To: design team
Subject: kick-off, heavy six-axis industrial robot arm

We build special machinery and sell through system integrators. They are losing orders for friction-stir welding and heavy part handling because our largest arm is too small. We need a floor-mounted six-axis robot arm. Plan for 300 a year.

**Work**
- Payload 800 kg, its centre of mass up to 400 mm in front of the tool flange and 300 mm off the flange's axis.
- Reach 3.5 m from the vertical axis to the wrist centre.
- At full payload, at least 50°/s on the three main axes and 75°/s on the wrist axes. Such moves are short; between them the arm follows seams slowly. Two shifts.
- The arm turns at least 150° each way on its foot.
- Repeatability 0.2 mm at the tool flange.

**Fit**
- The base, with its connectors, stands on a foundation plate of 1.4 x 1.1 m.
- Complete with tool, no more than 6 t, for the integrators' cranes.
- The bare wrist, without hoses, must pass through a 700 mm gap.
- Tool flange to ISO 9409-1-250, with M16 threads and a 160 mm pilot. The first customers' welding head has eight M10 threads on a 322 mm circle.
- The head needs power, signals, air, and cooling water out and back.
- The 400 V drives and the controller stand in our existing cabinet, which also supplies 24 V.

**Surroundings and safety**
- Workshop air at 5 to 40 °C, with coolant mist and chips.
- ISO 10218-1 applies. Every axis must hold its place when power fails, and a person must be able to release each axis alone.

**Service**
- An integrator's fitters must be able to change any motor without lifting a link off the arm.

**Cost**
- Works cost under €90,000 without the cabinet. Processes and suppliers are open.

## Design

**What 800 kg does to each joint**

The payload's centre lies 330 + 400 mm from the wrist centre and 300 mm to the side, a lever of 0.79 m. For the payload alone, axes 4 and 5 must hold 800 x 9.81 x 0.79 = 6.2 kNm, and axis 6 must hold 800 x 9.81 x 0.3 = 2.4 kNm.

With the forearm level, the payload turns it about the elbow with about 18 kNm. I estimate the forearm's own weight at another 7 kNm. With the lower arm level too, about 2 t hangs at 1.5 m: 29 kNm, plus 4 for the arm itself.

**Keeping the elbow light**

The links are 1,500 mm from shoulder to elbow and 1,515 mm along the forearm, whose axis lies 350 mm above the elbow. The shoulder stands 460 mm ahead of the vertical axis.

The plain layout puts the axis 3 drive at the elbow. That motor and reducer weigh 237 kg and would add 237 x 9.81 x 1.5 = 3.5 kNm to axis 2, which has no such reserve. So both drives sit at the shoulder, one on each cheek of the frame. The second turns a 625 mm crank, and a 1,500 mm rod carries its motion to an equal lever on the arm housing. The forearm then keeps its angle as the lower arm swings, so axis 2 doesn't feel how far out the payload sits.

The price is a parallelogram that must stay between 25° and 158°.

**Balancing within 6 t**

One drive size for both shoulder axes serves the cost aim. A 60 Nm motor through 450:1 at 85% gives 23 kNm lasting; the reducer bears 36.7 kNm at peak. Unbalanced, axis 2 would need 33 kNm and axis 3 would need 25.

For axis 3, a cast steel counterweight on the crank cancels most of the forearm's own weight and leaves 19 to 20 kNm. Steel packs a tenth more mass than iron into the same room.

For axis 2, a dead weight on a 0.6 m lever would need 18,700 / (9.81 x 0.6) = 3.2 t, which breaks the mass limit. Two spring cylinders do the work instead, between the elbow shafts and pins 350 mm from the shoulder axis. Each holds three nested springs, together 72 N/mm. From 30 mm of preload they close another 342 mm by the time the arm is level, which gives 27 kN each. Two of them at a 0.35 m lever take off 19 kNm. The worst place is then part-way down, at an estimated 20 to 22 kNm.

**Speed at the shoulder**

At 450:1 the motor's 4,500 rpm gives 60°/s. Lifting 22 kNm at that speed takes 22 x 1.05 / 0.85 = 27 kW. The motor has 45 kW at peak and 12 kW lasting, so this suits short moves only.

**Turning on the foot**

At full stretch the payload alone has 800 x 4.29² = 14,720 kg m² about axis 1. The drive peaks at 27.5 kNm, so acceleration stays below 1.9 rad/s².

A crossed roller slewing bearing, rated at 300 kNm static, takes the tilt, which I estimate at 70 kNm, and at twice that in an emergency stop. The hollow reducer above it carries torque only. A 65 mm pin of S355 steel is the hard stop. It bears the drive's 27.5 / 0.418 = 66 kN and is meant to bend in a crash, at 140 kN or more, and be changed.

**A wrist that passes the gap**

A motor in line with the axis 5 reducer would reach 95 + 127 + 275 = 497 mm to one side and make the wrist about 780 mm wide. Instead the motor lies across the wrist housing, and three spur gears of 42, 96 and 84 teeth lead to the reducer. The wrist is 575 mm wide over its covers and plugs.

Axis 4 also has its motor and reducer at the side, with a 38-tooth pinion on a 72-tooth wheel. This keeps the arm shaft hollow for the harness.

These gears bear on the 0.2 mm target. At its nominal centres, the axis 4 pair has 0.55 mm of backlash on a 216 mm pitch radius. At 330 mm from the axis that is 0.84 mm. So the reducer can slide toward the wheel, and a set screw closes the play at the tightest place to about 0.03 mm, or 0.05 mm at the flange.

| Axis | Needed for the payload, kNm | Lasting / peak, kNm |
|---|---|---|
| 4 | 6.2 | 7.6 / 17.6 |
| 5 | 6.2 | 8.1 / 15.2 |
| 6 | 2.4 | 3.4 / 7.0 |

**Links at 300 a year**

The links are hollow, curved and full of bearing seats. Welding them would mean many formed plates, jigs and stress relief for each arm. Aluminium has less than half the stiffness of iron. I choose sand-cast ductile iron, which the volume supports and which serves the cost aim. Walls are mostly 20 to 25 mm, and most machined faces carry 3 mm of stock. The crank is cast steel, because its neck stands beside the rod's pull. The gear covers are cast aluminium.

Pivot pins and shafts are turned from 42CrMo4 and ground where they fit. Gears are 16MnCr5, hobbed, case-hardened and ground. Brackets and lids are laser-cut sheet.

**Bought drives and bearings**

Three motor sizes cover six axes, each with a 24 V brake and a resolver. Reducers are cycloidal. The elbow and the arm shaft run in taper roller bearings, and each rod end in two sealed cylindrical ones.

**Twelve lines through a turning foot**

Six power cables, the 24 V, signal and head cables and three hoses cross axis 1. At 180° of twist per metre, a turn of 170° needs 0.94 m of free line. They run as one 60 mm bundle from a clamp in the central tube, over a loop on the frame's table, to a second clamp. A guide keeps the loop below the crank.

The process hose runs outside the links. On the arm housing a sprung carriage with 350 mm of travel takes up its slack.

The foot covers 940 x 920 mm, so the plate has length left behind it. The connectors leave there, low and level, under the counterweight's path.

**Building it and changing a motor**

The frame, with reducer and slewing bearing, goes onto the base. The harness is laid while the table is open. The lower arm and crank go in as one unit, then the shoulder drives, the forearm, the rod, the counterweight, the wrist and the balancers. Two long screws in each balancer's head hold it at length while it goes on or comes off.

On every axis but the fifth, the motor takes its input gear out with it. Motor 5 comes out on its plate once both side covers of the wrist and the idler are off, and motor 6 through the lid of the tilt housing. The link must be propped first, because the brake leaves with the motor.

**Check against the brief**

- Payload: axes 3 to 6 hold it by the sums above. Axis 2 isn't shown: its 22 of 23 kNm rests on estimated masses. The worst torque must be worked out from the final ones, with stronger balancer springs if it exceeds 23. The tilting load on the axis 6 reducer's output bearing is still to be confirmed.
- Reach: met, about 3,505 mm. The links give 460 + 1,500 + √(1,515² + 350²) = 3,515 mm when straight, and the 158° limit costs 9 mm. A forearm of 1,485 mm would miss the reach by 23 mm. The 30 mm more put at most 2,000 x 9.81 x 0.03 = 0.6 kNm on axis 3, which then holds 19 to 20 kNm with a drive that gives 23 lasting.
- Speed: met for short moves, with 75°/s on axis 1, 60 on axes 2 and 3, 85 on axes 4 and 5 and 115 on axis 6, where 50 and 75 are asked. Axes 4 and 5 take 6.2 x 1.48 / 0.85 = 10.8 of 25 kW. Life in two shifts is to be worked out from the reducers' ratings and tested.
- Turn: met, 170° each way for 150°.
- Repeatability: not shown. There are no encoders at the outputs, so the lost motion of all six drives at full reach must be worked out, then tested. Above 0.2 mm, encoders are needed there.
- Foundation plate: met, 1,210 x 920 mm with couplings, on 1,400 x 1,100.
- Mass: the budget is 4.75 t with head and hoses, while my sum of the links comes nearer 5.1 t. Both are under 6 t; to be weighed.
- Gap: met, 575 mm of 700.
- Tool flange and head: met, with M16 threads, a 160 mm pilot and an adapter with the head's eight holes on 322 mm.
- Head supplies: met, with a hybrid socket and three couplings.
- Cabinet: the voltages fit; the motors are 400 V and the brakes 24 V. Still to be asked is whether its drives give up to 46 A lasting and 112 A peak an axis, and its 24 V supply 9.5 A.
- Mist, chips and temperature: gaskets, lip seals and sealed connectors are in place; to be tested.
- Power failure and release: met in layout, with six brakes and six release buttons. The brakes' holding torque is to be confirmed. Conformity with ISO 10218-1 is still to be assessed.
- Motor change: met in layout; to be tried on the first arm.
- Cost: not costed; the parts must be priced against the €90,000 before release. Cast links, one shoulder drive size and three motor sizes serve it.

Weak spots I accept: axes 2 and 3 can't stand at opposite ends together. With the hose package on, axis 5 is free only to about 60° at every angle of axis 6, and the sum of axes 4 and 6 must stay within 180° each way. Two more stay open. One boss of the wrist cover may hold a casting void, to be settled with the foundry. The cover's wall passes only 0.6 mm from a gear, less than a casting can be off, so it must be set back.

design.py (build123d, millimetres) builds the pieces and their assembly, and ends with product, the parts list, where each made piece names the folder of its shop programs. Its other words: bodies: what moves as one, the first standing still; joins: how the copies of a body hold; joints: a tree, each at 0 in the pose drawn; stops: copies that meet at the end of a range; loops: pins that close a linkage; couples: gears, screws, belts and cables; springs: their two ends; cables: drawn only; order: each copy with the way it comes from, and how far; show: about six seconds of the product at work; stands: false if it is held, hung or bolted down; mounted: what a wall, door or bench holds; yearly: how many are made in a year; spec: the ratings, loads, sizes and flows of such a product; drives: what moves each axis; tools: tool points with their payload; unit: two parts of one bought reducer or screw; tolerances: datums, sizes and fits that matter, by piece. Part 1 of 6:

FILE: design.py
"""Six-axis heavy industrial robot with a parallel rod, a counterweight and two spring balancers: 800 kg, 3.5 m.

Each link is drawn in a frame of its own: x along the link, y along its pivots (the near side is -y), z square to both.
A cast piece is its casting (a skin less its cores), then its milled seats, then its holes.
"""
import math
from bisect import bisect
from collections import namedtuple
from functools import cache
from itertools import accumulate

from build123d import *


# ---------------------------------------------------------------- kinds of feature
NEAR, FAR, UP, DOWN, FRONT, REAR = (Vector(v) for v in ((0, -1, 0), (0, 1, 0), (0, 0, 1), (0, 0, -1), (-1, 0, 0), (1, 0, 0)))
SIDES = (NEAR, FAR)
ORIGIN = Vector(0, 0, 0)

# Holes enter a face that looks along way. Tapped ones are threaded for their depth; sink is a counterbore (d, depth), fine a pitch that isn't the coarse one.
Holes = namedtuple("Holes", "points way d depth tapped sink fine reamed", defaults=(False, None, 0, False))
# A round seat, depth deep under its mouth at `at`. Its floor is machined in to the diameter `inner`; lead chamfers its mouth.
Bore = namedtuple("Bore", "name at way d depth inner lead", defaults=(None, 0))
# A flat, round face at `at`, from d in to `inner`; a spigot of that diameter and this height stays standing.
Facing = namedtuple("Facing", "name at way d inner spigot", defaults=(0, 0))
# A straight cut with round ends from start to end, which lie on its floor.
Track = namedtuple("Track", "name start end way width height")
# A turned piece: its start on z, then (diameter, up to z) outside and inside; two diameters make a cone. blend is (z, radius), a fillet at the foot of a shoulder.
Turned = namedtuple("Turned", "start outside inside holes lead blend", defaults=((), {}, 1, None))
# A piece of sheet: its belt outline, round holes (u, v, d) and windows.
Flat = namedtuple("Flat", "thickness outline holes windows tapped", defaults=((), (), {}))
Bearing = namedtuple("Bearing", "name bore outer width lean", defaults=(0,))
Gear = namedtuple("Gear", "module teeth width backlash stock")  # backlash: by how much a finished tooth is thin; stock: what is ground off each flank after hardening
Motor = namedtuple("Motor", "name square length pilot circle screw shaft shaft_length kg torque peak")
Reducer = namedtuple("Reducer", "name ratio body length flange flange_from flange_to circle count screw tapped carrier out_circle out_angles out_screw through crank sun kg peak rings")  # tapped: the depth of the flange's threads


def polar(radius, angle):
    """A step in the plane of the arm."""
    return Vector(radius * math.cos(math.radians(angle)), 0, radius * math.sin(math.radians(angle)))


def on_face(at, way):
    """The place of a piece whose z points along way."""
    return Plane(Vector(at), x_dir=(0, 1, 0) if abs(way.X) > 0.1 else (1, 0, 0), z_dir=way).location


def point(place, at=ORIGIN):
    return (place * Pos(Vector(at))).position


def heading(place, way=UP):
    return point(place, way) - point(place)


def spaced(count):
    return tuple((k + 0.5) * 360 / count for k in range(count))


def ring(at, way, circle, angles):
    """Points on a bolt circle: so many, evenly spaced, or at these angles."""
    return [(on_face(at, way) * Rot(0, 0, a) * Pos(circle / 2, 0, 0)).position for a in (spaced(angles) if isinstance(angles, int) else angles)]


def on_posts(*offsets):
    return tuple(post + offset for post in (60, 180, 300) for offset in offsets)


def corners(*points):
    """The belt that rounds the corners (u, v, radius) of an anticlockwise polygon."""
    circles = []
    for before, (u, v, r), after in zip(points[-1:] + points[:-1], points, points[1:] + points[:1]):
        a, b = (Vector(u - before[0], v - before[1]).normalized(), Vector(after[0] - u, after[1] - v).normalized())
        turn = a.cross(b).Z
        centre = Vector(u, v) + (b - a) * (r / abs(turn))
        circles.append((centre.X, centre.Y, math.copysign(r, turn)))
    return tuple(circles)


def oblong(length, width, corner):
    return tuple((su * (length / 2 - corner), sv * (width / 2 - corner), corner) for su, sv in ((-1, -1), (1, -1), (1, 1), (-1, 1)))


def slot(length, width):
    return (((width - length) / 2, 0, width / 2), ((length - width) / 2, 0, width / 2))


def oil_holes(points, depth):
    """Spot-faced ports for DIN 908 plugs."""
    return Holes(points, UP, 16, depth, True, (24, 1), 1.5)


def gauge_seat(at, way, depth=10):
    """A seat for a calibration pin. The pins on the two links of an axis lie in one plane when it stands at 0."""
    return Holes([Vector(at)], way, 6, depth, reamed=True)


def dowel_slot(at, way, along, d, depth):
    """A seat that holds a dowel sideways only, so that it takes it at any distance from the others."""
    return Track("DOWEL SLOT", *[at - way * depth + along.normalized() * s * DOWEL_TRAVEL for s in (-1, 1)], way, d, depth + 1)


def at_y(y, points):
    return [Vector(x, y, z) for x, z in points]


# ---------------------------------------------------------------- shop sizes
STOCK = 3  # on every machined face of a casting
DRAFT = 1.5
LEAD = 1  # lead-in chamfers
PRINT = 50  # length of core prints
TAP_OUT = 3.5  # a tap runs this far past the end of a through hole
PITCH = {3: 0.5, 4: 0.7, 5: 0.8, 6: 1, 8: 1.25, 10: 1.5, 12: 1.75, 16: 2, 20: 2.5}
CLEAR = {3: 3.4, 4: 4.5, 5: 5.5, 6: 6.6, 8: 9, 10: 11, 12: 13.5, 16: 17.5, 20: 22}
HEAD = {3: (5.5, 2.5), 4: (7, 3), 5: (8.5, 4), 6: (10, 5), 8: (13, 6), 10: (16, 8), 12: (18, 10), 16: (24, 14), 20: (30, 17)}  # ISO 4762: head, key
# For want of a boring mill, castings are screwed to the router's table through holes of this size, and a seat that lies in line with
# another is cut after turning over, with the first clocked in
CLAMP_HOLE = 9
PRESS, SLIP, SPIGOT_PLAY = 0.09, 0.04, 0.1  # on the shaft's diameter
CARRIER_PLAY = 0.3  # in the recesses for the reducers' outputs, so that a link lines up with its second bearing before it is screwed tight
SEAT_GRIP = 0.03  # the seats of outer rings are N7
THIN, SHEET, PLATE = 1.9, 3.04, 7.94
GASKET, GASKET_GAP = 2, 1.7  # under the lids, as cut and as squeezed

# ---------------------------------------------------------------- axes
SHOULDER_OFFSET, SHOULDER_HEIGHT = 460, 1000
LOWER_ARM, CRANK, ELBOW_OFFSET, FOREARM, HAND = 1500, 625, 350, 1515, 330
AXIS_2, AXIS_3, AXIS_5 = 10.5, 40, 50
ANCHOR_RADIUS, ANCHOR_ANGLE = 350, 98  # the balancers' pins on the frame

SHOULDER = Vector(-SHOULDER_OFFSET, 0, SHOULDER_HEIGHT)
ELBOW = SHOULDER + polar(LOWER_ARM, 90 + AXIS_2)
CRANK_PIN, LEVER_PIN = SHOULDER + polar(CRANK, AXIS_3), ELBOW + polar(CRANK, AXIS_3)
ARM_CENTRE = ELBOW + polar(ELBOW_OFFSET, 90 + AXIS_3)
WRIST = ARM_CENTRE - polar(FOREARM, AXIS_3)
ANCHOR = SHOULDER + polar(ANCHOR_RADIUS, ANCHOR_ANGLE)
BALANCER_LENGTH = (ELBOW - ANCHOR).length
BALANCER_ANGLE = math.degrees(math.atan2((ELBOW - ANCHOR).Z, (ELBOW - ANCHOR).X))

AT_FLOOR = Location()
AT_LOWER_ARM = Pos(SHOULDER) * Rot(0, -90 - AXIS_2, 0)
AT_CRANK = Pos(SHOULDER) * Rot(0, -AXIS_3, 0)
AT_ROD = Pos(CRANK_PIN) * Rot(0, -90 - AXIS_2, 0)
AT_ARM = Pos(ARM_CENTRE) * Rot(0, -AXIS_3, 0)
AT_WRIST = Pos(WRIST) * Rot(0, -AXIS_3, 0)
AT_TILT = Pos(WRIST) * Rot(0, 90 - AXIS_3 - AXIS_5, 0)  # axis 6 runs along its -z

# ---------------------------------------------------------------- bought drives and bearings
MAIN_MOTOR = Motor("AC servo motor 400 V, 1.3 Nm/A, 60 Nm at 46 A, 145 Nm peak at 112 A, 12 kW lasting and 45 kW peak, to 4500 rpm, with 24 V brake and resolver", 210, 325, 180, 235, 12, 38, 80, 52, 60, 145)
ARM_MOTOR = Motor("AC servo motor 400 V, 1.3 Nm/A, 34 Nm at 26 A, 80 Nm peak at 62 A, 6 kW lasting and 25 kW peak, to 4500 rpm, with 24 V brake and resolver", 160, 275, 130, 185, 10, 28, 65, 26, 34, 80)
HAND_MOTOR = Motor("AC servo motor 400 V, 1.3 Nm/A, 20 Nm at 15 A, 50 Nm peak at 38 A, 4 kW lasting and 15 kW peak, to 4500 rpm, with 24 V brake and resolver", 130, 235, 110, 150, 8, 24, 50, 15, 20, 50)
MOTOR_ROTOR, MOTOR_STATOR, END_ROOM = 0.63, 0.92, 20  # diameters as shares of a motor's square, and the room for the winding's ends
MOTOR_SOCKETS = {MAIN_MOTOR: (52, (22, 36)), ARM_MOTOR: (36, (22, 22)), HAND_MOTOR: (28, (16, 16))}  # spacing; signal and power socket: M23 and M40, two M23, two M17
REDUCER_1 = Reducer("hollow cycloidal reducer 48:1, 27.5 kNm in starting and holding, with floating carrier, oil drain, centre gear and input pinion 4.7:1", 48, 520, 170, 600, 20, 55, 564, 24, 16, False, 432, 370, spaced(18), 20, False, 147, 86, 225, 27500, ((300, 0), (520, 70)))
REDUCER_2 = Reducer("cycloidal reducer 450:1, 36.7 kNm in starting and holding", 450, 410, 210, 496, 185, 210, 444, 36, 16, False, 340, 280, on_posts(-24, -8, 8, 24), 20, True, 99, 33, 185, 36700, ((320, 0), (400, 210)))
REDUCER_4 = Reducer("cycloidal reducer 139:1, 9.3 kNm in starting and holding", 139, 253, 135, 315, 75, 97, 290, 20, 10, False, 210, 160, spaced(16), 12, False, 61, 22, 44, 9300, ((267, 75), (253, 115)))
# Reducer 5's case screws bear on the iron with 70 kN each and hold 28 kNm. Their threads are blind and lie inside the flange's O-ring; the output screws lie between two O-rings.
REDUCER_5 = Reducer("cycloidal reducer 141:1, 15.2 kNm in starting and holding", 141, 272, 127, 328, 30, 55, 296, 18, 12, 20, 226, 180, on_posts(-20, 0, 20), 16, True, 65, 22, 52, 15200, ((210, 0), (318, 55), (130, 0)))
REDUCER_6 = Reducer("cycloidal reducer 201:1, 7 kNm in starting and holding, greased, with motor flange", 201, 222, 125, 280, 28, 58, 260, 20, 10, False, 184, 136, spaced(18), 12, False, 54, 19, 36, 7000, ((92, 0), (222, 75)))
CASE_LIP, CASE_BORE, RING_PINS = 10, 0.936, 40  # the case starts behind the output face; its bore as a share of its body
CENTRE_GEAR, INPUT_PINION = 235, 50  # pitch radii on axis 1
REDUCER_1_BORE, REDUCER_6_FLANGE, DRAW_WEB = 132, 14, 9
CORD, GROOVE_DEPTH, GROOVE_WIDTH = 3, 2.3, 4.2  # the O-rings (diameter, z) that come with motors and reducers are squeezed 23%
PILOT, SEALED_PILOT = 5, 8  # depth of spigots and their recesses, and of those with an O-ring round their root
DOWEL_5 = (16, 36, (0, 120, 240))  # three dowels in the carrier back up the screws of axis 5, each in a radial slot of the tilt housing: diameter, length, angles
DOWEL_OVERSIZE, DOWEL_TRAVEL = 0.015, 0.5  # a dowel's slot is this much longer at each end

CRANK_BEARING = Bearing("cylindrical roller bearing NCF 3024, 120 x 180 x 46", 120, 180, 46)
ROD_BEARING = Bearing("sealed cylindrical roller bearing SL04 5012, 60 x 95 x 46", 60, 95, 46)
ELBOW_BEARING = Bearing("taper roller bearing 30220, 100 x 180 x 37", 100, 180, 37, 14)
FRONT_BEARING = Bearing("taper roller bearing 32940, 200 x 280 x 51", 200, 280, 51, 12)
REAR_BEARING = Bearing("taper roller bearing 32028, 140 x 210 x 45", 140, 210, 45, 12)
TILT_BEARING = Bearing("cylindrical roller bearing NCF 2926, 130 x 180 x 30", 130, 180, 30)
IDLER_BEARING = Bearing("cylindrical roller bearing NUP 2307 C3, 35 x 80 x 31", 35, 80, 31)  # its two fits leave 12 to 37 um of its 45 to 70 um of clearance
CENTRE_BEARING = Bearing("cylindrical roller bearing NCF 1830, 150 x 190 x 20", 150, 190, 20)
EYE_BEARING = Bearing("maintenance-free spherical plain bearing GE 60 UK-2RS, PTFE fabric, 60 x 90 x 44", 60, 90, 44)
# It carries the robot: 70 kNm at full reach with the payload, and twice that in an emergency stop.
SLEW_BEARING = Bearing("crossed roller slewing bearing 110.25.630, 528 x 732 x 75, 300 kNm static, preloaded and sealed, with grease nipples", 528, 732, 75)
SLEW_STEP, SLEW_CIRCLES, SLEW_SCREWS, SLEW_SINK = 10, (564, 696), 24, (26, 17)

# ---------------------------------------------------------------- base
# Outlines are belts round circles (u, v, radius), anticlockwise; a negative radius is a hollow.
FOOT_OUTLINE = ((-380, -370, 90), (380, -370, 90), (380, 370, 90), (-380, 370, 90))
FOOT_HEIGHT, BASE_TOP, BASE_DECK, PEDESTAL = 45, 145, 102, (368, 252)
SLEW_FACE, TUNNEL_HEIGHT, TUNNEL_HALF = 72, 36, 140
# The plugs leave the box level, under the counterweight's path. A wall parts the wiring's room from the water's, and both drain to the floor.
BOX_FROM, BOX_TO, BOX_WIDTH, BOX_TOP, BOX_WALL = 462, 696, 500, 140, 22
BOX_ROOMS = ((-220, 20), (40, 220))  # from y to y
LID_CENTRE, LID_SIZE, LID_WINDOWS, WINDOW_HEIGHT = Vector(690, 0, 71), (444, 124), ((-95, 210), (125, 150)), 86  # windows: y, width
FLOOR_BOLTS = [Vector(sx * x, sy * y, FOOT_HEIGHT) for sx in (-1, 1) for sy in (-1, 1) for x, y in ((400, 400), (310, 400), (410, 310))]
# A sleeved pin of mild steel hangs from the frame and meets the base's lug at 170.5 degrees. It bears the drive's 66 kN. A crash at full speed and reach
# (18 kJ) bends it by 55 degrees, with 140 to 230 kN, and it is then changed; the lug first yields at 320 kN
STOP_RADIUS, STOP_D, STOP_HEAD, STOP_SLEEVE, STOP_END = 418, 65, (80, 10), (80, 50), 110
STOP_LUG, STOP_PLINTH = (58, 72, BASE_TOP - 1), (340, 82, STOP_END - 5)  # length, width, top
EARTH, DRAIN = Vector(100, -80, BASE_DECK), Vector(60, 60, BASE_DECK)  # both on the machined and masked underside of the deck
CABLE_TUBE, CABLE_TUBE_BORE = 125, 107.95
AXIS_1_FACE = BASE_TOP - PILOT
BASE_SEATS = [
    Facing("DECK", UP * BASE_DECK, DOWN, 404, CABLE_TUBE - 10),
    *[Facing("FOOT", Vector(sx * 365, sy * 360, 0), DOWN, 230) for sx in (-1, 1) for sy in (-1, 1)],
    Facing("TOP FACE", UP * BASE_TOP, UP, 520, REDUCER_1.carrier - 10),
    Bore("REDUCER PILOT", UP * BASE_TOP, UP, REDUCER_1.carrier + CARRIER_PLAY, PILOT, CABLE_TUBE - 10, LEAD),
    Bore("OIL SUMP", UP * AXIS_1_FACE, UP, 200, PILOT, CABLE_TUBE - 10),
    Bore("CABLE TUBE SEAT", UP * (AXIS_1_FACE - PILOT), UP, CABLE_TUBE, 40, None, LEAD),
    Facing("SLEWING RING SEAT", UP * SLEW_FACE, UP, 680, SLEW_BEARING.bore - SPIGOT_PLAY),
    *[Bore("GUIDE SLEEVE BORE", Vector(x, -330, FOOT_HEIGHT), UP, 30, FOOT_HEIGHT + 0.5, 0) for x in (-335, 335)],
    Track("LID FACE", *[Vector(LID_CENTRE.X + 40, s * (BOX_WIDTH / 2 + 50), 3) for s in (-1, 1)], UP, 80, BOX_TOP)]
BASE_HOLES = dict(
    floor=Holes(FLOOR_BOLTS, UP, 28, FOOT_HEIGHT, sink=(50, 2)),  # M24 foundation bolts
    reducer=Holes(ring(UP * BASE_DECK, DOWN, REDUCER_1.out_circle, REDUCER_1.out_angles), DOWN, CLEAR[20], AXIS_1_FACE - BASE_DECK),
    earth=Holes([EARTH], DOWN, 8, 14, True),
    slew=Holes(ring(UP * TUNNEL_HEIGHT, DOWN, SLEW_CIRCLES[0], SLEW_SCREWS), DOWN, CLEAR[16], SLEW_FACE - TUNNEL_HEIGHT, sink=(26, 12)),
    drain=oil_holes([DRAIN], AXIS_1_FACE - PILOT - BASE_DECK + TAP_OUT)._replace(way=DOWN, sink=None),
    lid=Holes([LID_CENTRE + Vector(0, y, z) for y in (-210, -90, 30, 120, 210) for z in (-53, 53)], REAR, 6, 13, True),
    lifting=Holes([Vector(x, y, FOOT_HEIGHT) for x in (-200, 200) for y in (-410, 410)], UP, 20, FOOT_HEIGHT + 2, True),  # for swivel eyes of 2.5 t or fork pockets
    gauge=gauge_seat((-392, 0, FOOT_HEIGHT), UP),
    clamp=Holes([Vector(x, y, FOOT_HEIGHT) for x in (-430, 430) for y in (-210, 210)], UP, CLAMP_HOLE, FOOT_HEIGHT))
SOCKETS = ((-150, 0, 63), (-72, 18, 28), (-20, 18, 28))  # power, signal and head socket on the lid: u, v, cut-out
LID_EARTH = (-40, -24)  # the lid is masked round this screw
INLETS, COUPLING_D = ((75, 19), (108, -19), (141, 19), (174, -19)), 20.5  # the head's water, air and water return, and the oil drain of axis 1

# ---------------------------------------------------------------- frame
CHEEK_IN, CHEEK_OUT, FRAME_WALL = 270, 425, 22
CHEEK_FACE = CHEEK_OUT + STOCK
CHEEK_OUTLINE = ((8, 0, 288), (-75, -330, 140), (160, -570, 130), (305, -640, 60), (120, -60, 200))  # about the shoulder
LUG_OUTLINE = corners((-300, 222, 36), (-278, 30, 20), (-170, 205, 100), (0, 266, 100), (165, 212, 8), (20, 335, 60), (-25, 450, 58), (-130, 310, 70))
LUG_THICK, LUG_FACE, LUG_HOLES = 40, 360, ((-270, 213), (-165, 258), (42, 296))
GAP_OUTLINE = ((-460, -330, 40), (-60, -430, -60), (190, -545, 60), (420, -565, 40), (420, 440, 40), (-460, 440, 40))
FACET = Plane((-614, -CHEEK_FACE, 750), z_dir=(-0.42, -0.89, -0.19))  # the near cheek's bevelled front
GUSSET_OUTLINE, GUSSET_WINDOW = corners((-190, 380, 5), (215, 380, 5), (-20, 835, 60), (-190, 1000, 5)), corners((-40, 450, 20), (121, 450, 20), (-40, 760, 20))  # behind the far cheek
TABLE_RADIUS, TABLE_TOP, TABLE_THICK, DRUM_RADIUS = 430, 395, 35, 303
DRUM_FACE = AXIS_1_FACE + REDUCER_1.flange_to
SKIRT_RADIUS, SKIRT_FACE = 376, SLEW_FACE + SLEW_BEARING.width - PILOT  # stands on the slewing bearing
# The stop pin sits in an ear of the table and in a shelf on the drum, which takes 510 kN in its plane
STOP_AT, STOP_EAR = Vector(0, STOP_RADIUS, TABLE_TOP), 124
STOP_SHELF, STOP_SHELF_FROM, STOP_SHELF_THICK = ((0, STOP_RADIUS, 74), (-165, 232, 12), (165, 232, 12)), 255, 45
MOTOR_1_AT = (Rot(0, 0, -80) * Pos(CENTRE_GEAR + INPUT_PINION, 0, 402)).position
OUTPUT_FACE = CHEEK_OUT - REDUCER_2.flange_from  # of the two shoulder reducers
FLANGE_FACE = OUTPUT_FACE + REDUCER_2.length
PANEL_AT, PANEL_SIZE, PANEL_WINDOW = Vector(-341, -445, 528), 176, 132
CABLE_PORT, CABLE_PORT_D, CHEEK_OPENING, CHEEK_OPENING_SIZE = SHOULDER + Vector(245, 0, -283), 50, Vector(205, 0, -385), (150, 90)
# Polyurethane buffers and dampers (diameter, height) are met within a degree past each end of axes 2 and 3 and of the parallelogram,
# and two degrees or more before any castings meet
RANGE_2, RANGE_3, OPENING = (-65, 90), (-30, 132), (25, 158)
BUFFER, DAMPER = (100, 75), (70, 40)
# A block damper takes the 3.1 kJ of axis 3 at full speed in 45 of travel. It bears 47 kNm at +132 degrees and 99 kNm at the fold, where the drive gives 36.7
BLOCK_DAMPER, DAMPER_PLATE, DAMPER_SCREWS = (120, 90, 130), 6, 70
BUFFERS = [*[Vector(-600, y, 630) for y in (-60, 43, 146)], *[Vector(150, y, 456) for y in (-105, 105)]]  # under the lower arm, and under the crank
BACK_BUFFER, BACK_POST = Vector(-440, 135, 662), corners((-540, 615, 4), (-440, 530, 4), (-440, 714, 6), (-468, 714, 6))  # for the lug on the lower arm's hub
# A lug on the crank's hub meets its damper on a post inside the near cheek. Both are drawn with the lug's face on z = 0
AT_CRANK_LUG, CRANK_LUG = Rot(0, -95, 0), corners((150, -150, 6), (340, -36, 14), (340, 0, 4), (150, 0, 6))
AT_POST, POST_DAMPER = Pos(SHOULDER) * Rot(0, -RANGE_3[1] - 0.5, 0) * AT_CRANK_LUG, Vector(275, -202, BLOCK_DAMPER[2])
POST_OUTLINE, POST_WIDTH = corners((210, POST_DAMPER.Z, 4), (410, POST_DAMPER.Z, 4), (312, 310, 6), (210, 165, 20)), 115
HOSE_D, CLAMP_HEIGHT, CLAMP_FOOT, CLAMP_SCREWS = 75, 110, 12, 76
HOSE_RIB = (69, 4)  # bore and width of the rib in each clamp, which lies in a groove of the corrugated hose NW 70
GUIDE_LINER = (80, 92, 60)  # bore, seat and length of the trumpet in the front holder, through which the hose slides
TABLE_CLAMP = Vector(20, 205, TABLE_TOP)  # the hose starts here
CLIP_HEIGHT, FRAME_CLIP = 48, SHOULDER + Vector(270, CHEEK_IN, -490)  # past axis 1 the harness is held in three clips
# The harness crosses axis 1 as one round bundle that is free to twist for a metre: from a clamp in the tube's foot it rises on the axis, loops over the table
# between the cheeks, slides in a guide that keeps it under the crank, and first branches behind a clamp on the tray
BUNDLE_D, LOOP_RADIUS = 60, 160
TUBE_CLAMP = (4, 20, 84)  # plates, rubber and screw circle
LOOP_GUIDE, GUIDE_RISER = Vector(-190, -170, TABLE_TOP), (100, 38.1, 50.8)
GUIDE_RISER_HOLES = dict(screws=Holes([Vector(s * CLAMP_SCREWS / 2, 0, GUIDE_RISER[2] / 2) for s in (-1, 1)], UP, CLEAR[8], GUIDE_RISER[2]))
LOOP_CLAMP, LOOP_CLAMP_SCREWS, LOOP_CLAMP_SINK, LOOP_LINER = (30, 121, 93), 94, (11, 12), (72, 3)  # DIN 3015-1, size 7, with the bundle along its x; the liner's seat and lips
TRAY_FROM, TRAY_TO = (SHOULDER + Vector(u, 0, v) for u, v, _ in GAP_OUTLINE[1:3])  # the centres of the two rounds at the ends of the tray's slope
TRAY_ROUND, TRAY_RUN = GAP_OUTLINE[2][2], TRAY_TO - TRAY_FROM
TRAY_SLOPE = math.degrees(math.atan2(-TRAY_RUN.Z, TRAY_RUN.X) + math.asin(2 * TRAY_ROUND / TRAY_RUN.length))
AT_LOOP_CLAMP = Pos(TRAY_FROM) * Rot(0, TRAY_SLOPE, 0) * Pos(150, 140, TRAY_ROUND) * Rot(0, 0, 60)
# Each balancer's pin is pressed up to its collar into a boss that stands on the cheek, and a cap and screw inside draw it home. Its 27 kN take 22 MPa off a fit of 50 or more
ANCHOR_D, ANCHOR_BOSS, ANCHOR_COLLAR = 70, 124, (96, 6)
REDUCER_GUIDE = 52  # the reducers are guided for this length, and cored free behind it
TUBE_SEAL, CENTRE_BEARING_AT = (CABLE_TUBE, 150, 12), 352
GAUGE_2 = (235, 215)  # a pin through the far ear enters the lower arm here when axis 2 stands at 0


def damper_holes(place, foot):
    """The threads under a block damper that stands on `foot` and faces -z of that place."""
    return Holes([point(place, foot + way * DAMPER_SCREWS / 2) for way in (FRONT, REAR)], heading(place, DOWN), 8, 16, True)


FRAME_SEATS = [
    Facing("SKIRT FACE", UP * SKIRT_FACE, DOWN, 2 * SKIRT_RADIUS + 4, SLEW_BEARING.outer - 30),
    Bore("SLEWING RING SEAT", UP * SKIRT_FACE, DOWN, SLEW_BEARING.outer + SPIGOT_PLAY, PILOT, 620, LEAD),
    Facing("DRUM FACE", UP * DRUM_FACE, DOWN, 2 * DRUM_RADIUS + 10, REDUCER_1.body - 10),
    Bore("REDUCER 1 SEAT", UP * DRUM_FACE, DOWN, REDUCER_1.body, REDUCER_GUIDE + 2, None, LEAD),
    Bore("CENTRE BEARING SEAT", UP * (TABLE_TOP - TABLE_THICK), DOWN, CENTRE_BEARING.outer - SEAT_GRIP, CENTRE_BEARING_AT + CENTRE_BEARING.width - TABLE_TOP + TABLE_THICK, 128),
    Facing("PANEL FACE", PANEL_AT, NEAR, 262, PANEL_WINDOW - 10),
    Facing("MOTOR 1 PAD", MOTOR_1_AT, UP, 274, MAIN_MOTOR.pilot - 10),
    Bore("MOTOR 1 PILOT", MOTOR_1_AT, UP, MAIN_MOTOR.pilot, 8, 110),
    Bore("TUBE SEAL SEAT", UP * TABLE_TOP, UP, TUBE_SEAL[1], TUBE_SEAL[2], 128),
    Bore("STOP PIN SEAT", Vector(0, STOP_RADIUS, STOP_SHELF_FROM), DOWN, STOP_D, TABLE_TOP - STOP_SHELF_FROM + 2),
    *[seat for side in SIDES for seat in (
        Facing("REDUCER FACE", SHOULDER + side * CHEEK_OUT, side, REDUCER_2.flange + 6, REDUCER_2.body - 10),
        Bore("REDUCER SEAT", SHOULDER + side * CHEEK_OUT, side, REDUCER_2.body, REDUCER_GUIDE + 2, None, LEAD),
        Facing("PIN BOSS", ANCHOR + side * LUG_FACE, side, ANCHOR_BOSS + 4, ANCHOR_D - 10),
        Bore("BALANCER PIN SEAT", ANCHOR + side * LUG_FACE, side, ANCHOR_D, LUG_FACE - CHEEK_IN + 2))]]
TABLE_HOLES = (-50, -15, 35, 70)  # hold the casting while it is milled
FRAME_HOLES = dict(
    drum=Holes(ring(UP * DRUM_FACE, DOWN, REDUCER_1.circle, REDUCER_1.count), DOWN, 16, 32, True),
    motor=Holes(ring(MOTOR_1_AT, UP, MAIN_MOTOR.circle, 4), UP, 12, 24, True),
    near=Holes(ring(SHOULDER + NEAR * CHEEK_OUT, NEAR, REDUCER_2.circle, REDUCER_2.count), NEAR, 16, 32, True),
    far=Holes(ring(SHOULDER + FAR * CHEEK_OUT, FAR, REDUCER_2.circle, REDUCER_2.count), FAR, 16, 32, True),
    panel=Holes([PANEL_AT + Vector(x, 0, z) for x in (-77, 77) for z in (-77, 77)], NEAR, 6, 14, True),
    bracket=Holes(at_y(CHEEK_FACE, ((-500, 650), (-440, 650))), FAR, 8, 15, True),
    oil=oil_holes([MOTOR_1_AT + FAR * 119], MOTOR_1_AT.Z - TABLE_TOP + TABLE_THICK + TAP_OUT)._replace(sink=None),  # in the motor's pad: filled until a dipstick on the centre gear shows 5 mm
    hose=Holes([TABLE_CLAMP + side * CLAMP_SCREWS / 2 for side in SIDES], UP, 8, 14, True),
    harness=Holes([FRAME_CLIP], NEAR, 8, 14, True),
    guide=Holes([LOOP_GUIDE + way * CLAMP_SCREWS / 2 for way in (FRONT, REAR)], UP, 8, 19, True),
    loop=Holes([point(AT_LOOP_CLAMP, side * LOOP_CLAMP_SCREWS / 2) for side in SIDES], heading(AT_LOOP_CLAMP), 6, 11, True),
    slew=Holes(ring(UP * (SKIRT_FACE + PILOT), DOWN, SLEW_CIRCLES[1], SLEW_SCREWS), DOWN, 16, 36, True),
    buffers=Holes(BUFFERS, UP, 16, 30, True),
    back=Holes([BACK_BUFFER], REAR, 16, 30, True),
    damper=damper_holes(AT_POST, POST_DAMPER),
    gauge_1=gauge_seat((-SKIRT_RADIUS, 0, 175), FRONT),
    gauge_2=gauge_seat(SHOULDER + Vector(-GAUGE_2[1], CHEEK_IN + LUG_THICK, GAUGE_2[0]), FAR, LUG_THICK),
    clamp=Holes(ring(UP * TABLE_TOP, UP, 2 * SKIRT_RADIUS + 24, TABLE_HOLES), UP, CLAMP_HOLE, TABLE_THICK),
    **{f"ear {k}": Holes([SHOULDER + p for p in at_y(side.Y * (CHEEK_IN + LUG_THICK), LUG_HOLES)], side, 13, LUG_THICK) for k, side in enumerate(SIDES)})

# The shoulder motors' flanges: z = 0 lies on the reducer.
FLANGE_D, FLANGE_RIM, FLANGE_DOME, FLANGE_PAD = 476, 18, 38, 50
OIL_PLUGS = [Vector(-122, 108, FLANGE_DOME), Vector(14, -162, FLANGE_DOME)]  # on each flange the lower one takes a drain coupling
FLANGE_SEATS = [
    Facing("JOINT FACE", ORIGIN, DOWN, FLANGE_D + 10, round(REDUCER_2.body * CASE_BORE) - SPIGOT_PLAY, PILOT),
    Facing("SCREW SEAT", UP * FLANGE_RIM, UP, FLANGE_D + 10, 408),
    Facing("MOTOR PAD", UP * FLANGE_PAD, UP, 290, MAIN_MOTOR.pilot - 10),
    Bore("MOTOR PILOT", UP * FLANGE_PAD, UP, MAIN_MOTOR.pilot, 36, None, LEAD)]
FLANGE_HOLES = dict(
    rim=Holes(ring(UP * FLANGE_RIM, UP, REDUCER_2.circle, REDUCER_2.count), UP, CLEAR[16], FLANGE_RIM),
    motor=Holes(ring(UP * FLANGE_PAD, UP, MAIN_MOTOR.circle, 4), UP, 12, 22, True),
    plugs=oil_holes(OIL_PLUGS, 30))

# ---------------------------------------------------------------- lower arm
# Rows: x; rear and front edge; far and near side, measured toward the near side.
ARM_ROWS = ((0, -210, 266, -228, 142), (100, -192, 273, -227, 142), (240, -120, 303, -222, 146), (440, -45, 320, -208, 162), (640, -20, 305, -198, 180), (890, -20, 264, -196, 194),
            (1150, -52, 206, -222, 222), (1350, -108, 150, -248, 248), (1430, -122, 134, -254, 254), (LOWER_ARM, -126, 129, -256, 256))
ARM_CORNER, ARM_WALL = 75, 25
HUB_NEAR, HUB_FAR = 150, OUTPUT_FACE + PILOT
FORK_IN, FORK_OUT, FORK_SHOULDER, FORK_BORE = 165, 268, 196, 168
FORK_OUTLINE = ((1000, -118, 40), (1700, -170, 40), (1700, 250, 40), (1380, 250, 40), (1290, 92, -50))
ARM_PLUG, ARM_PLUG_SIZE, ARM_PLUG_FACE = (539, 130), (70, 40), 178
ARM_PORT, ARM_PORT_SIZE = Vector(560, 70, 0), (170, 90)  # the harness enters the arm's back here
ARM_TIP = REAR * LOWER_ARM
# The hub's lug and the dampers' pads, each in the frame of what it meets
AT_ARM_LUG, ARM_LUG, ARM_LUG_HALF = Rot(0, 90 + RANGE_2[0] - 1, 0), corners((95, -372, 6), (128, -372, 10), (200, -40, 6), (95, -150, 6)), 35
AT_FOLDED, FOLDED_DAMPER = Rot(0, OPENING[0] - 12, 0), Vector(585, -97, BLOCK_DAMPER[2] - 43)  # over its pin the crank's back rises by 11.5 degrees
FOLDED_PAD, FOLDED_WIDTH = corners((520, FOLDED_DAMPER.Z, 4), (652, FOLDED_DAMPER.Z, 6), (652, 150, 6), (510, 115, 6)), BLOCK_DAMPER[1] / 2 + 4 - FOLDED_DAMPER.Y
AT_STRETCHED, STRETCHED_PAD = Pos(ARM_TIP) * Rot(0, OPENING[1] - 2, 0), corners((452, -185, 6), (540, -225, 6), (534, -156, 4), (456, -156, 4))  # the lever's underside rises by 3 degrees
# The crank's bearings run in the oil of axis 2, which a lip seal on the shaft's collar keeps in
CRANK_BEARINGS, CRANK_SEAL, HUB_BORE = (-130, -20), (150, CRANK_BEARING.outer, 15), 166
LOWER_ARM_SEATS = [
    Facing("HUB FACE", NEAR * HUB_NEAR, NEAR, 270, CRANK_BEARING.outer - 10),
    Bore("CRANK BEARING SEAT", NEAR * HUB_NEAR, NEAR, CRANK_BEARING.outer - SEAT_GRIP, HUB_NEAR + CRANK_BEARINGS[1] + CRANK_BEARING.width, 160, LEAD),
    Facing("REDUCER FACE", FAR * HUB_FAR, FAR, 390, REDUCER_2.carrier - 10),
    Bore("REDUCER PILOT", FAR * HUB_FAR, FAR, REDUCER_2.carrier + CARRIER_PLAY, PILOT, HUB_BORE - 10, LEAD),
    *[seat for side in SIDES for seat in (
        Facing("FORK FACE", ARM_TIP + side * FORK_OUT, side, 240, ELBOW_BEARING.outer - 10),
        Bore("ELBOW BEARING SEAT", ARM_TIP + side * FORK_OUT, side, ELBOW_BEARING.outer - SEAT_GRIP, FORK_OUT - FORK_SHOULDER, FORK_BORE - 10, LEAD),
        Bore("SEAL SEAT", ARM_TIP + side * FORK_SHOULDER, side, FORK_BORE, FORK_SHOULDER - FORK_IN + 2))]]
LOWER_ARM_HOLES = dict(
    reducer=Holes(ring(FAR * OUTPUT_FACE, FAR, REDUCER_2.out_circle, REDUCER_2.out_angles), FAR, 20, 41, True),
    damper=Holes([point(AT_STRETCHED, (495, y, -156)) for y in (-80, 80)], heading(AT_STRETCHED), 16, 30, True),
    block=damper_holes(AT_FOLDED, FOLDED_DAMPER),
    gauge_2=gauge_seat((GAUGE_2[0], 223, GAUGE_2[1]), FAR),
    gauge_3=gauge_seat(ARM_TIP + Vector(123, 178, 0), REAR),
    **{f"clamp {k}": Holes(at_y(side.Y * 235, ((330, -10), (1100, 20))), side, CLAMP_HOLE, 105) for k, side in enumerate(SIDES)})

# ---------------------------------------------------------------- crank, counterweight and rod
CRANK_OUTLINE = ((0, 0, 200), *corners((0, -200, 0), (300, -196, 300), (838, -70, 24), (838, -2, 24), (712, -2, 20), (668, 92, 30), (560, 70, 60), (380, -10, 200), (270, 0, 150), (170, 110, 0))[1:-1])
CRANK_PLAN = ((-300, -248), (350, -248), (455, -158), (900, -158), (900, 158), (440, 158), (250, -158), (-300, -158))  # x, y
CRANK_WEB = ((20, 40, 150), (170, -30, 100), (150, 100, 100))  # deepens the neck behind the frame's cheek
CRANK_HALF, CRANK_WALL, CRANK_BACK, CRANK_NECK = 158, 22, 161, 345  # the neck is solid, as the rod pulls with 100 kN beside it
SLOT_WIDTH, PIN_D, PIN_STEP = 98.4, ROD_BEARING.bore, 2  # the rod pins are stepped, so that each seat passes freely to its own bore
PIN_HEAD, PIN_HEAD_THICK, PIN_CIRCLE = 98, 8, 80  # each rod pin is screwed on by a head on the far side
# Scoops in the crank and the elbow lever let the parallelogram close to 19 degrees, past its damper's travel
CRANK_SCOOP, LEVER_SCOOP, SCOOP_HALF = corners((425, 80, 4), (570, -70, 10), (570, 80, 10)), corners((345, -480, 4), (550, -480, 10), (550, -306, 10)), 45
WEIGHT_SEAT, WEIGHT_GRIP = -5, 80
WEIGHT_SCREWS = [Vector(x, y, WEIGHT_SEAT) for x in (752, 808) for y in (-108, 108)]


def pin_seats(at, half):
    """The far and the near lug's bore for a rod pin."""
    lug = half - SLOT_WIDTH / 2 + STOCK + 2
    return [Bore("ROD PIN SEAT", at + FAR * half, FAR, PIN_D + PIN_STEP, lug, None, LEAD), Bore("ROD PIN SEAT", at + NEAR * (half - lug + 1), FAR, PIN_D - PIN_STEP, lug)]


CRANK_SEATS = [
    Facing("REDUCER FACE", NEAR * HUB_FAR, NEAR, 410, REDUCER_2.carrier - 10),
    Bore("REDUCER PILOT", NEAR * HUB_FAR, NEAR, REDUCER_2.carrier + CARRIER_PLAY, PILOT, CRANK_BEARING.bore - 10, LEAD),
    Facing("SHAFT COLLAR SEAT", NEAR * CRANK_BACK, FAR, 170, CRANK_BEARING.bore - 10),
    Bore("SHAFT SEAT", NEAR * CRANK_BACK, FAR, CRANK_BEARING.bore, HUB_FAR + STOCK - CRANK_BACK, None, LEAD),
    *pin_seats(REAR * CRANK, CRANK_HALF),
    Track("COUNTERWEIGHT SEAT", Vector(785, -240, WEIGHT_SEAT), Vector(785, 240, WEIGHT_SEAT), UP, 125, 20),
    Track("ROD SLOT", Vector(556, 0, -120), Vector(842, 0, -120), UP, SLOT_WIDTH, 215)]
CRANK_HOLES = dict(
    reducer=Holes(ring(NEAR * OUTPUT_FACE, NEAR, REDUCER_2.out_circle, REDUCER_2.out_angles), NEAR, 20, 41, True),
    weight=Holes(WEIGHT_SCREWS, UP, 20, 40, True),
    pin=Holes(ring(Vector(CRANK, CRANK_HALF, 0), FAR, PIN_CIRCLE, 3), FAR, 8, 15, True),
    clamp=Holes([Vector(x, -30, 25) for x in (408, 438)], UP, CLAMP_HOLE, 60),
    **{f"clamp {k}": Holes(at_y(side.Y * CRANK_HALF, ((476, -30), (476, -110))), side, CLAMP_HOLE, CRANK_WALL + 4) for k, side in enumerate(SIDES)})

# The counterweight is laid out as it lies with the forearm 30 degrees up, when it wraps round axis 1.
WRAPPED = Rot(0, -30, 0) * Pos(-SHOULDER)
# Rows: height; front and rear edge; half width; fullness.
WEIGHT_ROWS = ((207, 40, 560, 356, 4), (330, 0, 655, 364, 3), (430, -60, 716, 366, 2.7), (490, -140, 710, 360, 2.5), (545, -160, 680, 354, 2.3), (612, -120, 592, 352, 2.1), (665, 10, 456, 348, 2), (700, 130, 318, 340, 2.4))
WEIGHT_FACE = Plane((251, 0, 695), z_dir=(1, 0, 0.12))
WEIGHT_GATE = Vector(1305, 0, 52)  # ground flat where the gate was

WEIGHT_HOLLOW = ((0, 150), (TABLE_RADIUS + 25, 150), (TABLE_RADIUS + 30, 440), (330, 505), (240, 530), (0, 530))  # clears the turning frame
WEIGHT_SCOOP, SCOOP_FLOOR = corners((642, 262, 20), (948, -58, 45), (1150, 5, 90), (1330, 200, 20), (1000, 420, 20)), 232
WEIGHT_SOLE = -286  # a flat on each horn, on which it stands in the mill
# Cored slots in the hollow (outline, y, half width) keep every section under 150
WEIGHT_SLOTS = ((((1000, -105, 22), (1165, -105, 18)), 0, 262), (((1080, -100, 30), (1200, -20, 22)), 0, 20),
                *[(((905, -70, 25), (1150, -70, 25), (1180, 30, 35), (905, 55, 25)), y, 20) for y in (-144, 144)])
NOSE_OUTLINE = ((735, 12, 20), (900, 12, 20), (900, 125, 25), (692, 92, 12))
ROD_CHANNEL = corners((600, -90, 20), (1030, -90, 20), (1030, -8, 6), (1420, 114, 20), (1420, 320, 20), (600, 320, 20))
CRANK_NOTCH = ((600, -200, 10), (843, -200, 10), (843, -18, 10), (600, -18, 10))
WEIGHT_SEATS = [Track("CRANK SEAT", Vector(780, -170, WEIGHT_SEAT), Vector(780, 170, WEIGHT_SEAT), DOWN, 125, STOCK + 1)]
WEIGHT_HOLES = dict(
    screws=Holes([p + UP * (WEIGHT_GRIP + STOCK) for p in WEIGHT_SCREWS], UP, CLEAR[20], WEIGHT_GRIP + STOCK, sink=(34, STOCK)),
    lifting=Holes([WEIGHT_GATE + side * 40 for side in SIDES], REAR, 20, 36, True),  # for eyebolts; the links are slung through their bores
    **{f"clamp {k}": Holes([Vector(780, y, z) for y in (-146, 146)], way, CLAMP_HOLE, 75) for k, (z, way) in enumerate(((135, UP), (WEIGHT_SEAT - STOCK, DOWN)))})

ROD_OUTLINE = ((0, 0, 78), (330, 165, 303), (1230, 460, 602), (1480, -35, 75), (LOWER_ARM, 0, 78), (1170, 400, -425), (300, 400, -410))
ROD_HALF, ROD_WEB, ROD_EYE, ROD_FLANGE = 42, 14, ROD_BEARING.width + 2, 24  # half widths, and the flanges of the I section
WASHER = (ROD_BEARING.outer - 0.4, 3)  # the thrust washers lie in the mouths of the rod's eyes
ROD_SEATS = [
    *[Facing("EYE FACE", REAR * x + side * ROD_EYE, side, 150, ROD_BEARING.outer - 10) for side in SIDES for x in (0, LOWER_ARM)],
    *[Bore("BEARING SEAT", REAR * x + FAR * ROD_EYE, FAR, ROD_BEARING.outer - SEAT_GRIP, 2 * ROD_EYE + 0.9, None, LEAD) for x in (0, LOWER_ARM)]]
ROD_EAR, ROD_EAR_D = Vector(1495, 0, -104), 42  # takes an eyebolt
ROD_HOLES = dict(clamp=Holes(at_y(ROD_WEB, ((140, -30), (1260, -82))), FAR, CLAMP_HOLE, 2 * ROD_WEB), ear=Holes([ROD_EAR + NEAR * ROD_HALF], NEAR, 12, 22, True))

# ---------------------------------------------------------------- balancers: x runs up from the pivot of each end
BALANCER_Y, EYE_HALF = 400, 30
CAN_D, CAN_WALL, CAN_TOP, CAN_LENGTH, CAN_SPIGOT = 254, 9.525, -104, 886, 10
CAN_BORE = CAN_D - 2 * CAN_WALL
CAN_FIT = CAN_BORE - 2.2  # goes into the narrowest tube as it is delivered
HEAD_OUTLINE = ((-92, -76, 10), (0, 0, 68), (84, 0, 24), (0, 0.01, 68), (-92, 76, 10))
GLAND, GLAND_SPIGOT, BUSH_D = 22, 20, 60
PULL_ROD_D, PULL_ROD_FROM, PULL_ROD_LENGTH, SOCKET_TOP = 50.8, 100, 880, 130
PISTON_THICK, PISTON_RECESS, PISTON_WEB = 30, 10, 12
# Three nested springs (wire, outside, coils, hand) give 72 N/mm: 2 kN as they sit, 27 kN with the arm level.
# Each stands on a step of its own on gland and piston, which centres it
SPRINGS, SPRING_PRELOAD, SPRING_STEP = dict(outer=(25, 228, 12, "right"), middle=(19, 172, 16.5, "left"), inner=(14, 128, 22, "right")), 30, 6
SPRING_SEATS = {name: k * SPRING_STEP for k, name in enumerate(SPRINGS)}
SPRING_PILOTS, SPRING_BOSS = [(outer - 2 * wire - 2, SPRING_SEATS[name]) for name, (wire, outer, *_) in SPRINGS.items()], len(SPRINGS) * SPRING_STEP
GUIDE_AT, GUIDE_BORE = 18, 215  # the piston runs on a bronze ring
SPRING_FROM = BALANCER_LENGTH + CAN_TOP - CAN_LENGTH + GLAND_SPIGOT
SPRING_TO = PULL_ROD_FROM + PULL_ROD_LENGTH - PISTON_RECESS + SPRING_BOSS
SLEEVE_D, SLEEVE_WALL, SLEEVE_LENGTH = 95.25, 6.35, 360  # guides the inner spring, and ends the stroke at 102 degrees, past the buffers' travel
CAP_D, CAP_THICK, CAP_SPIGOT = 112, 14, 10
EYE_SHELL, EYE_SHOULDER = 36, 84
EYE_SEATS = [*[Facing("EYE FACE", side * EYE_HALF, side, 124, EYE_SHOULDER - 10) for side in SIDES], Bore("SHOULDER BORE", NEAR * EYE_HALF, NEAR, EYE_SHOULDER, EYE_HALF - EYE_SHELL / 2 + STOCK + 1),
             Bore("BEARING SEAT", FAR * EYE_HALF, FAR, EYE_BEARING.outer - SEAT_GRIP, EYE_HALF + EYE_SHELL / 2, EYE_SHOULDER - 10, LEAD)]
# Two long screws in these holes press the piston down and hold the balancer at its length while it goes on or comes off
BALANCER_HEAD_HOLES = dict(jack=Holes([Vector(-79, 0, z) for z in (-95, 95)], REAR, 12, 39, True))
BALANCER_HEAD_SEATS = [*EYE_SEATS, Facing("TUBE SEAT", REAR * CAN_TOP, FRONT, CAN_D + 10, CAN_FIT, CAN_SPIGOT)]
BALANCER_EYE_SEATS = [*EYE_SEATS, Facing("SOCKET FACE", REAR * SOCKET_TOP, REAR, 140), Bore("ROD SOCKET", REAR * SOCKET_TOP, REAR, PULL_ROD_D + 0.1, SOCKET_TOP - PULL_ROD_FROM, 0, LEAD)]
BALANCER_EYE_HOLES = dict(stud=Holes([REAR * PULL_ROD_FROM], REAR, 20, 35, True))
PULL_ROD_HOLES = dict(foot=Holes([ORIGIN], DOWN, 20, 45, True), top=Holes([UP * PULL_ROD_LENGTH], UP, 20, 45, True),
                      tommy=Holes([Vector(PULL_ROD_D / 2, 0, PULL_ROD_LENGTH - 90)], REAR, 14, PULL_ROD_D))  # to tighten the rod on its stud to 100 kN

# ---------------------------------------------------------------- arm housing and axis 4: x runs rearward on axis 4
HOUSING_FRONT, PLATE_FRONT, HOUSING_REAR, HOUSING_WALL = -240, 240, 275, 23
BARREL = ((-243, 172), (-208, 172), (-196, 162), (150, 160), (245, 153))  # x, radius
BARREL_ROOM = ((-180, 125), (-155, 125), (-140, 137), (150, 137), (208, 132), (217, 124), (217, 95), (240, 95))
BLOCK_OUTLINE = ((-205, -150, 20), (0, -ELBOW_OFFSET, 116), (CRANK, -ELBOW_OFFSET, 84), (262, -228, -40), (200, -110, 20), (-185, -110, 20))
BLOCK_ROOM = ((-170, -150, 15), (0, -ELBOW_OFFSET, 92), (415, -352, 58), (255, -228, -62), (180, -120, 15))
BLOCK_HALF, HUB_HALF, PAD_HALF, PAD_TOP = 97, 150, 88.9, 176
ELBOW_AT, LEVER_AT = Vector(0, 0, -ELBOW_OFFSET), Vector(CRANK, 0, -ELBOW_OFFSET)
PINION_4, WHEEL_4 = Gear(6, 38, 66, 0.275, 0.13), Gear(6, 72, 60, 0.275, 0.13)
DRIVE_4 = NEAR * (PINION_4.module * (PINION_4.teeth + WHEEL_4.teeth) / 2)
GEAR_CASE = ((0, 0, 260), (DRIVE_4.Y, 0, 176))  # y, z
# Reducer 4 can slide each way from the middle of its seat and of its screws. It is drawn backed off, as it stands when the wheel goes on. A set screw then moves it
# 0.7 of the 0.9 that it can go toward the wheel, until the ground teeth have 0.03 of play at their tightest place, and it is screwed tight
SEAT_4, MESH_TRAVEL = DRIVE_4 + FAR * 0.4, (CLEAR[REDUCER_4.screw] - REDUCER_4.screw) / 2
MESH_SCREW = DRIVE_4 + Vector((PLATE_FRONT + HOUSING_REAR) / 2, (SPIGOT_PLAY - REDUCER_4.body) / 2, 0)
GEAR_COVER_SCREWS = [*ring(ORIGIN, REAR, 490, (-100, -60, -20, 20, 60, 100)), *ring(DRIVE_4, REAR, 324, (108, 153, 207, 252))]
GEAR_COVER_DEPTH, GEAR_COVER_WALL, GEAR_COVER_GRIP = 160, 10, 60
COVER_DOWELS, DOWEL_BUSH = (GEAR_COVER_SCREWS[0], GEAR_COVER_SCREWS[5]), (12, 9, 14)  # bushes round two screws centre the cover's seal; the cover takes the second in a slot
GEAR_FACE = PLATE_FRONT + REDUCER_4.flange_from  # the front of both gears
BELL_RIM, BELL_FLOOR, MOTOR_4_FACE = 14, 18, 160
BELL_FACE = GEAR_FACE - REDUCER_4.flange_to
FRONT_CUP, REAR_CUP = -175, 230  # the bearings' shoulders
ARM_SEAL, HUB_SEAL = (230, FRONT_BEARING.outer, 15), (80, 100, 10)
ELBOW_SPIGOT, ELBOW_FLANGE, ELBOW_FLANGE_THICK, ELBOW_CIRCLE = 110, 160, 34, 134
HOUSING_CLIP, TUBE_CLIP = Vector(10, -BLOCK_HALF, -190), Vector(-434, 88, 0)
BRACKET_SCREWS = ((-88, 158), (137, 158))
HOUSING_PADS, PAD_HEIGHT = ((-70, -205), (262, -392)), 4  # round pads on both sides of the block
LEVER_BEVEL, LEVER_BEVEL_AT, LEVER_BEVEL_ANGLE, LEVER_RECESS = (300, 180), Vector(425, 0, -330), 9, 104  # along the lever's upper edges, and round its pin
HOUSING_SEATS = [
    *[seat for side in SIDES for seat in (
        Facing("HUB FACE", ELBOW_AT + side * HUB_HALF, side, 196, ELBOW_SPIGOT - 10),
        Bore("ELBOW SHAFT SEAT", ELBOW_AT + side * HUB_HALF, side, ELBOW_SPIGOT, 74, None, LEAD))],
    *pin_seats(LEVER_AT, BLOCK_HALF),
    Track("ROD SLOT", LEVER_AT + Vector(-105, 0, -115), LEVER_AT + Vector(-105, 0, 100), REAR, SLOT_WIDTH, 195),
    Facing("FRONT FACE", REAR * HOUSING_FRONT, FRONT, 400, FRONT_BEARING.outer - 10),
    Bore("FRONT BEARING SEAT", REAR * HOUSING_FRONT, FRONT, FRONT_BEARING.outer - SEAT_GRIP, FRONT_CUP - HOUSING_FRONT, 240, LEAD),
    *[Track("COVER FACE", Vector(HOUSING_REAR, -360, side * 118), Vector(HOUSING_REAR, -50, side * 198), REAR, 125, 20) for side in (-1, 1)],
    *[Track("COVER FACE", Vector(HOUSING_REAR, -225, -150), Vector(HOUSING_REAR, -225, 150), REAR, 125, 20)],
    Facing("COVER FACE", REAR * HOUSING_REAR, REAR, 524, REAR_BEARING.outer - 10),
    Facing("COVER FACE", REAR * HOUSING_REAR + DRIVE_4, REAR, 360, REDUCER_4.body - 10),
    Bore("REAR BEARING SEAT", REAR * HOUSING_REAR, REAR, REAR_BEARING.outer - SEAT_GRIP, HOUSING_REAR - REAR_CUP, 180, LEAD),
    *[Bore("REDUCER SEAT", REAR * HOUSING_REAR + SEAT_4 + side * MESH_TRAVEL, REAR, REDUCER_4.body, HOUSING_REAR - PLATE_FRONT + 5, None, LEAD) for side in SIDES],
    Facing("REDUCER FACE", REAR * PLATE_FRONT + DRIVE_4, FRONT, REDUCER_4.flange + 3, REDUCER_4.body - 10)]
HOUSING_HOLES = dict(
    reducer=Holes(ring(REAR * PLATE_FRONT + SEAT_4, FRONT, REDUCER_4.circle, REDUCER_4.count), FRONT, 10, 22, True),
    harness=Holes([HOUSING_CLIP], NEAR, 8, 14, True),
    key_way=Holes([MESH_SCREW + NEAR * 50], NEAR, CLEAR[10], 24),
    mesh=Holes([MESH_SCREW + NEAR * 25], NEAR, 10, 25 + TAP_OUT, True),
    gauge_3=gauge_seat((0, BLOCK_HALF, -200), FAR),
    gauge_4=gauge_seat((-225, 0, -BARREL[0][1]), DOWN),
    pin=Holes(ring(LEVER_AT + FAR * BLOCK_HALF, FAR, PIN_CIRCLE, 3), FAR, 8, 15, True),
    cover=Holes([p + REAR * HOUSING_REAR for p in GEAR_COVER_SCREWS], REAR, 8, HOUSING_REAR - PLATE_FRONT + STOCK + TAP_OUT, True),
    dowels=Holes([p + REAR * HOUSING_REAR for p in COVER_DOWELS], REAR, DOWEL_BUSH[0], DOWEL_BUSH[2] / 2 + 1, reamed=True),
    **{f"elbow {k}": Holes(ring(ELBOW_AT + side * HUB_HALF, side, ELBOW_CIRCLE, 8), side, 12, 28, True) for k, side in enumerate(SIDES)},
    **{f"bracket {k}": Holes(at_y(side.Y * PAD_HALF, BRACKET_SCREWS), side, 10, 20, True) for k, side in enumerate(SIDES)},
    **{f"clamp {k}": Holes(at_y(side.Y * (BLOCK_HALF + PAD_HEIGHT), HOUSING_PADS), side, CLAMP_HOLE, 34) for k, side in enumerate(SIDES)})

# The arm tube and the shaft behind it are two pieces, so that each goes into the lathe
TUBE_FRONT, TUBE_END, TUBE_FLANGE, TUBE_FLANGE_THICK = -702, -186, 322, 26
FRONT_CONE = FRONT_CUP - FRONT_BEARING.width
TUBE_SKIN = ((TUBE_FRONT - STOCK, 161), (TUBE_FRONT + 29, 161), (TUBE_FRONT + 35, 119), (TUBE_FRONT + 47, 113), (-310, 113), (-272, 128), (-266, 148), (-241, 148), (-238, 118), (-223, 118), (-222, 103), (TUBE_END + STOCK, 103))
TUBE_ROOM = ((TUBE_FRONT - STOCK - PRINT, 88), (-300, 88), (-250, 76), (-222, 57), (TUBE_END + STOCK + PRINT, 57))
WRIST_PILOT, WRIST_CIRCLE, WRIST_SCREWS = 200, 262, 20
HATCH_OUTLINE, HATCH_FACE = ((-485, 0, 52), (-385, -20, 32), (-336, 0, 16), (-385, 20, 32)), 119
HATCH_SCREWS, HATCH_WINDOW = ((-340, 0), (-524, 15), (-524, -15)), (150, 66)
SHAFT_4_END, SHAFT_4_FLANGE, SHAFT_4_BORE, SHAFT_4_CIRCLE, WHEEL_CIRCLE = REAR_CUP + REAR_BEARING.width, 32, 69.85, 176, 112
SHAFT_4_BODY, SHAFT_4_BLEND, SHAFT_4_PILOT, SHAFT_4_SCREWS = 142, 8, 120, 24
WHEEL_PINS, WHEEL_PIN_D, WHEEL_PIN_LENGTH, WHEEL_PIN_GRIP = spaced(12)[::4], 20, 100, 28  # nine screws hold 9.8 kNm of axis 4 by friction; three solid dowels alone bear its peak at 335 MPa of shear
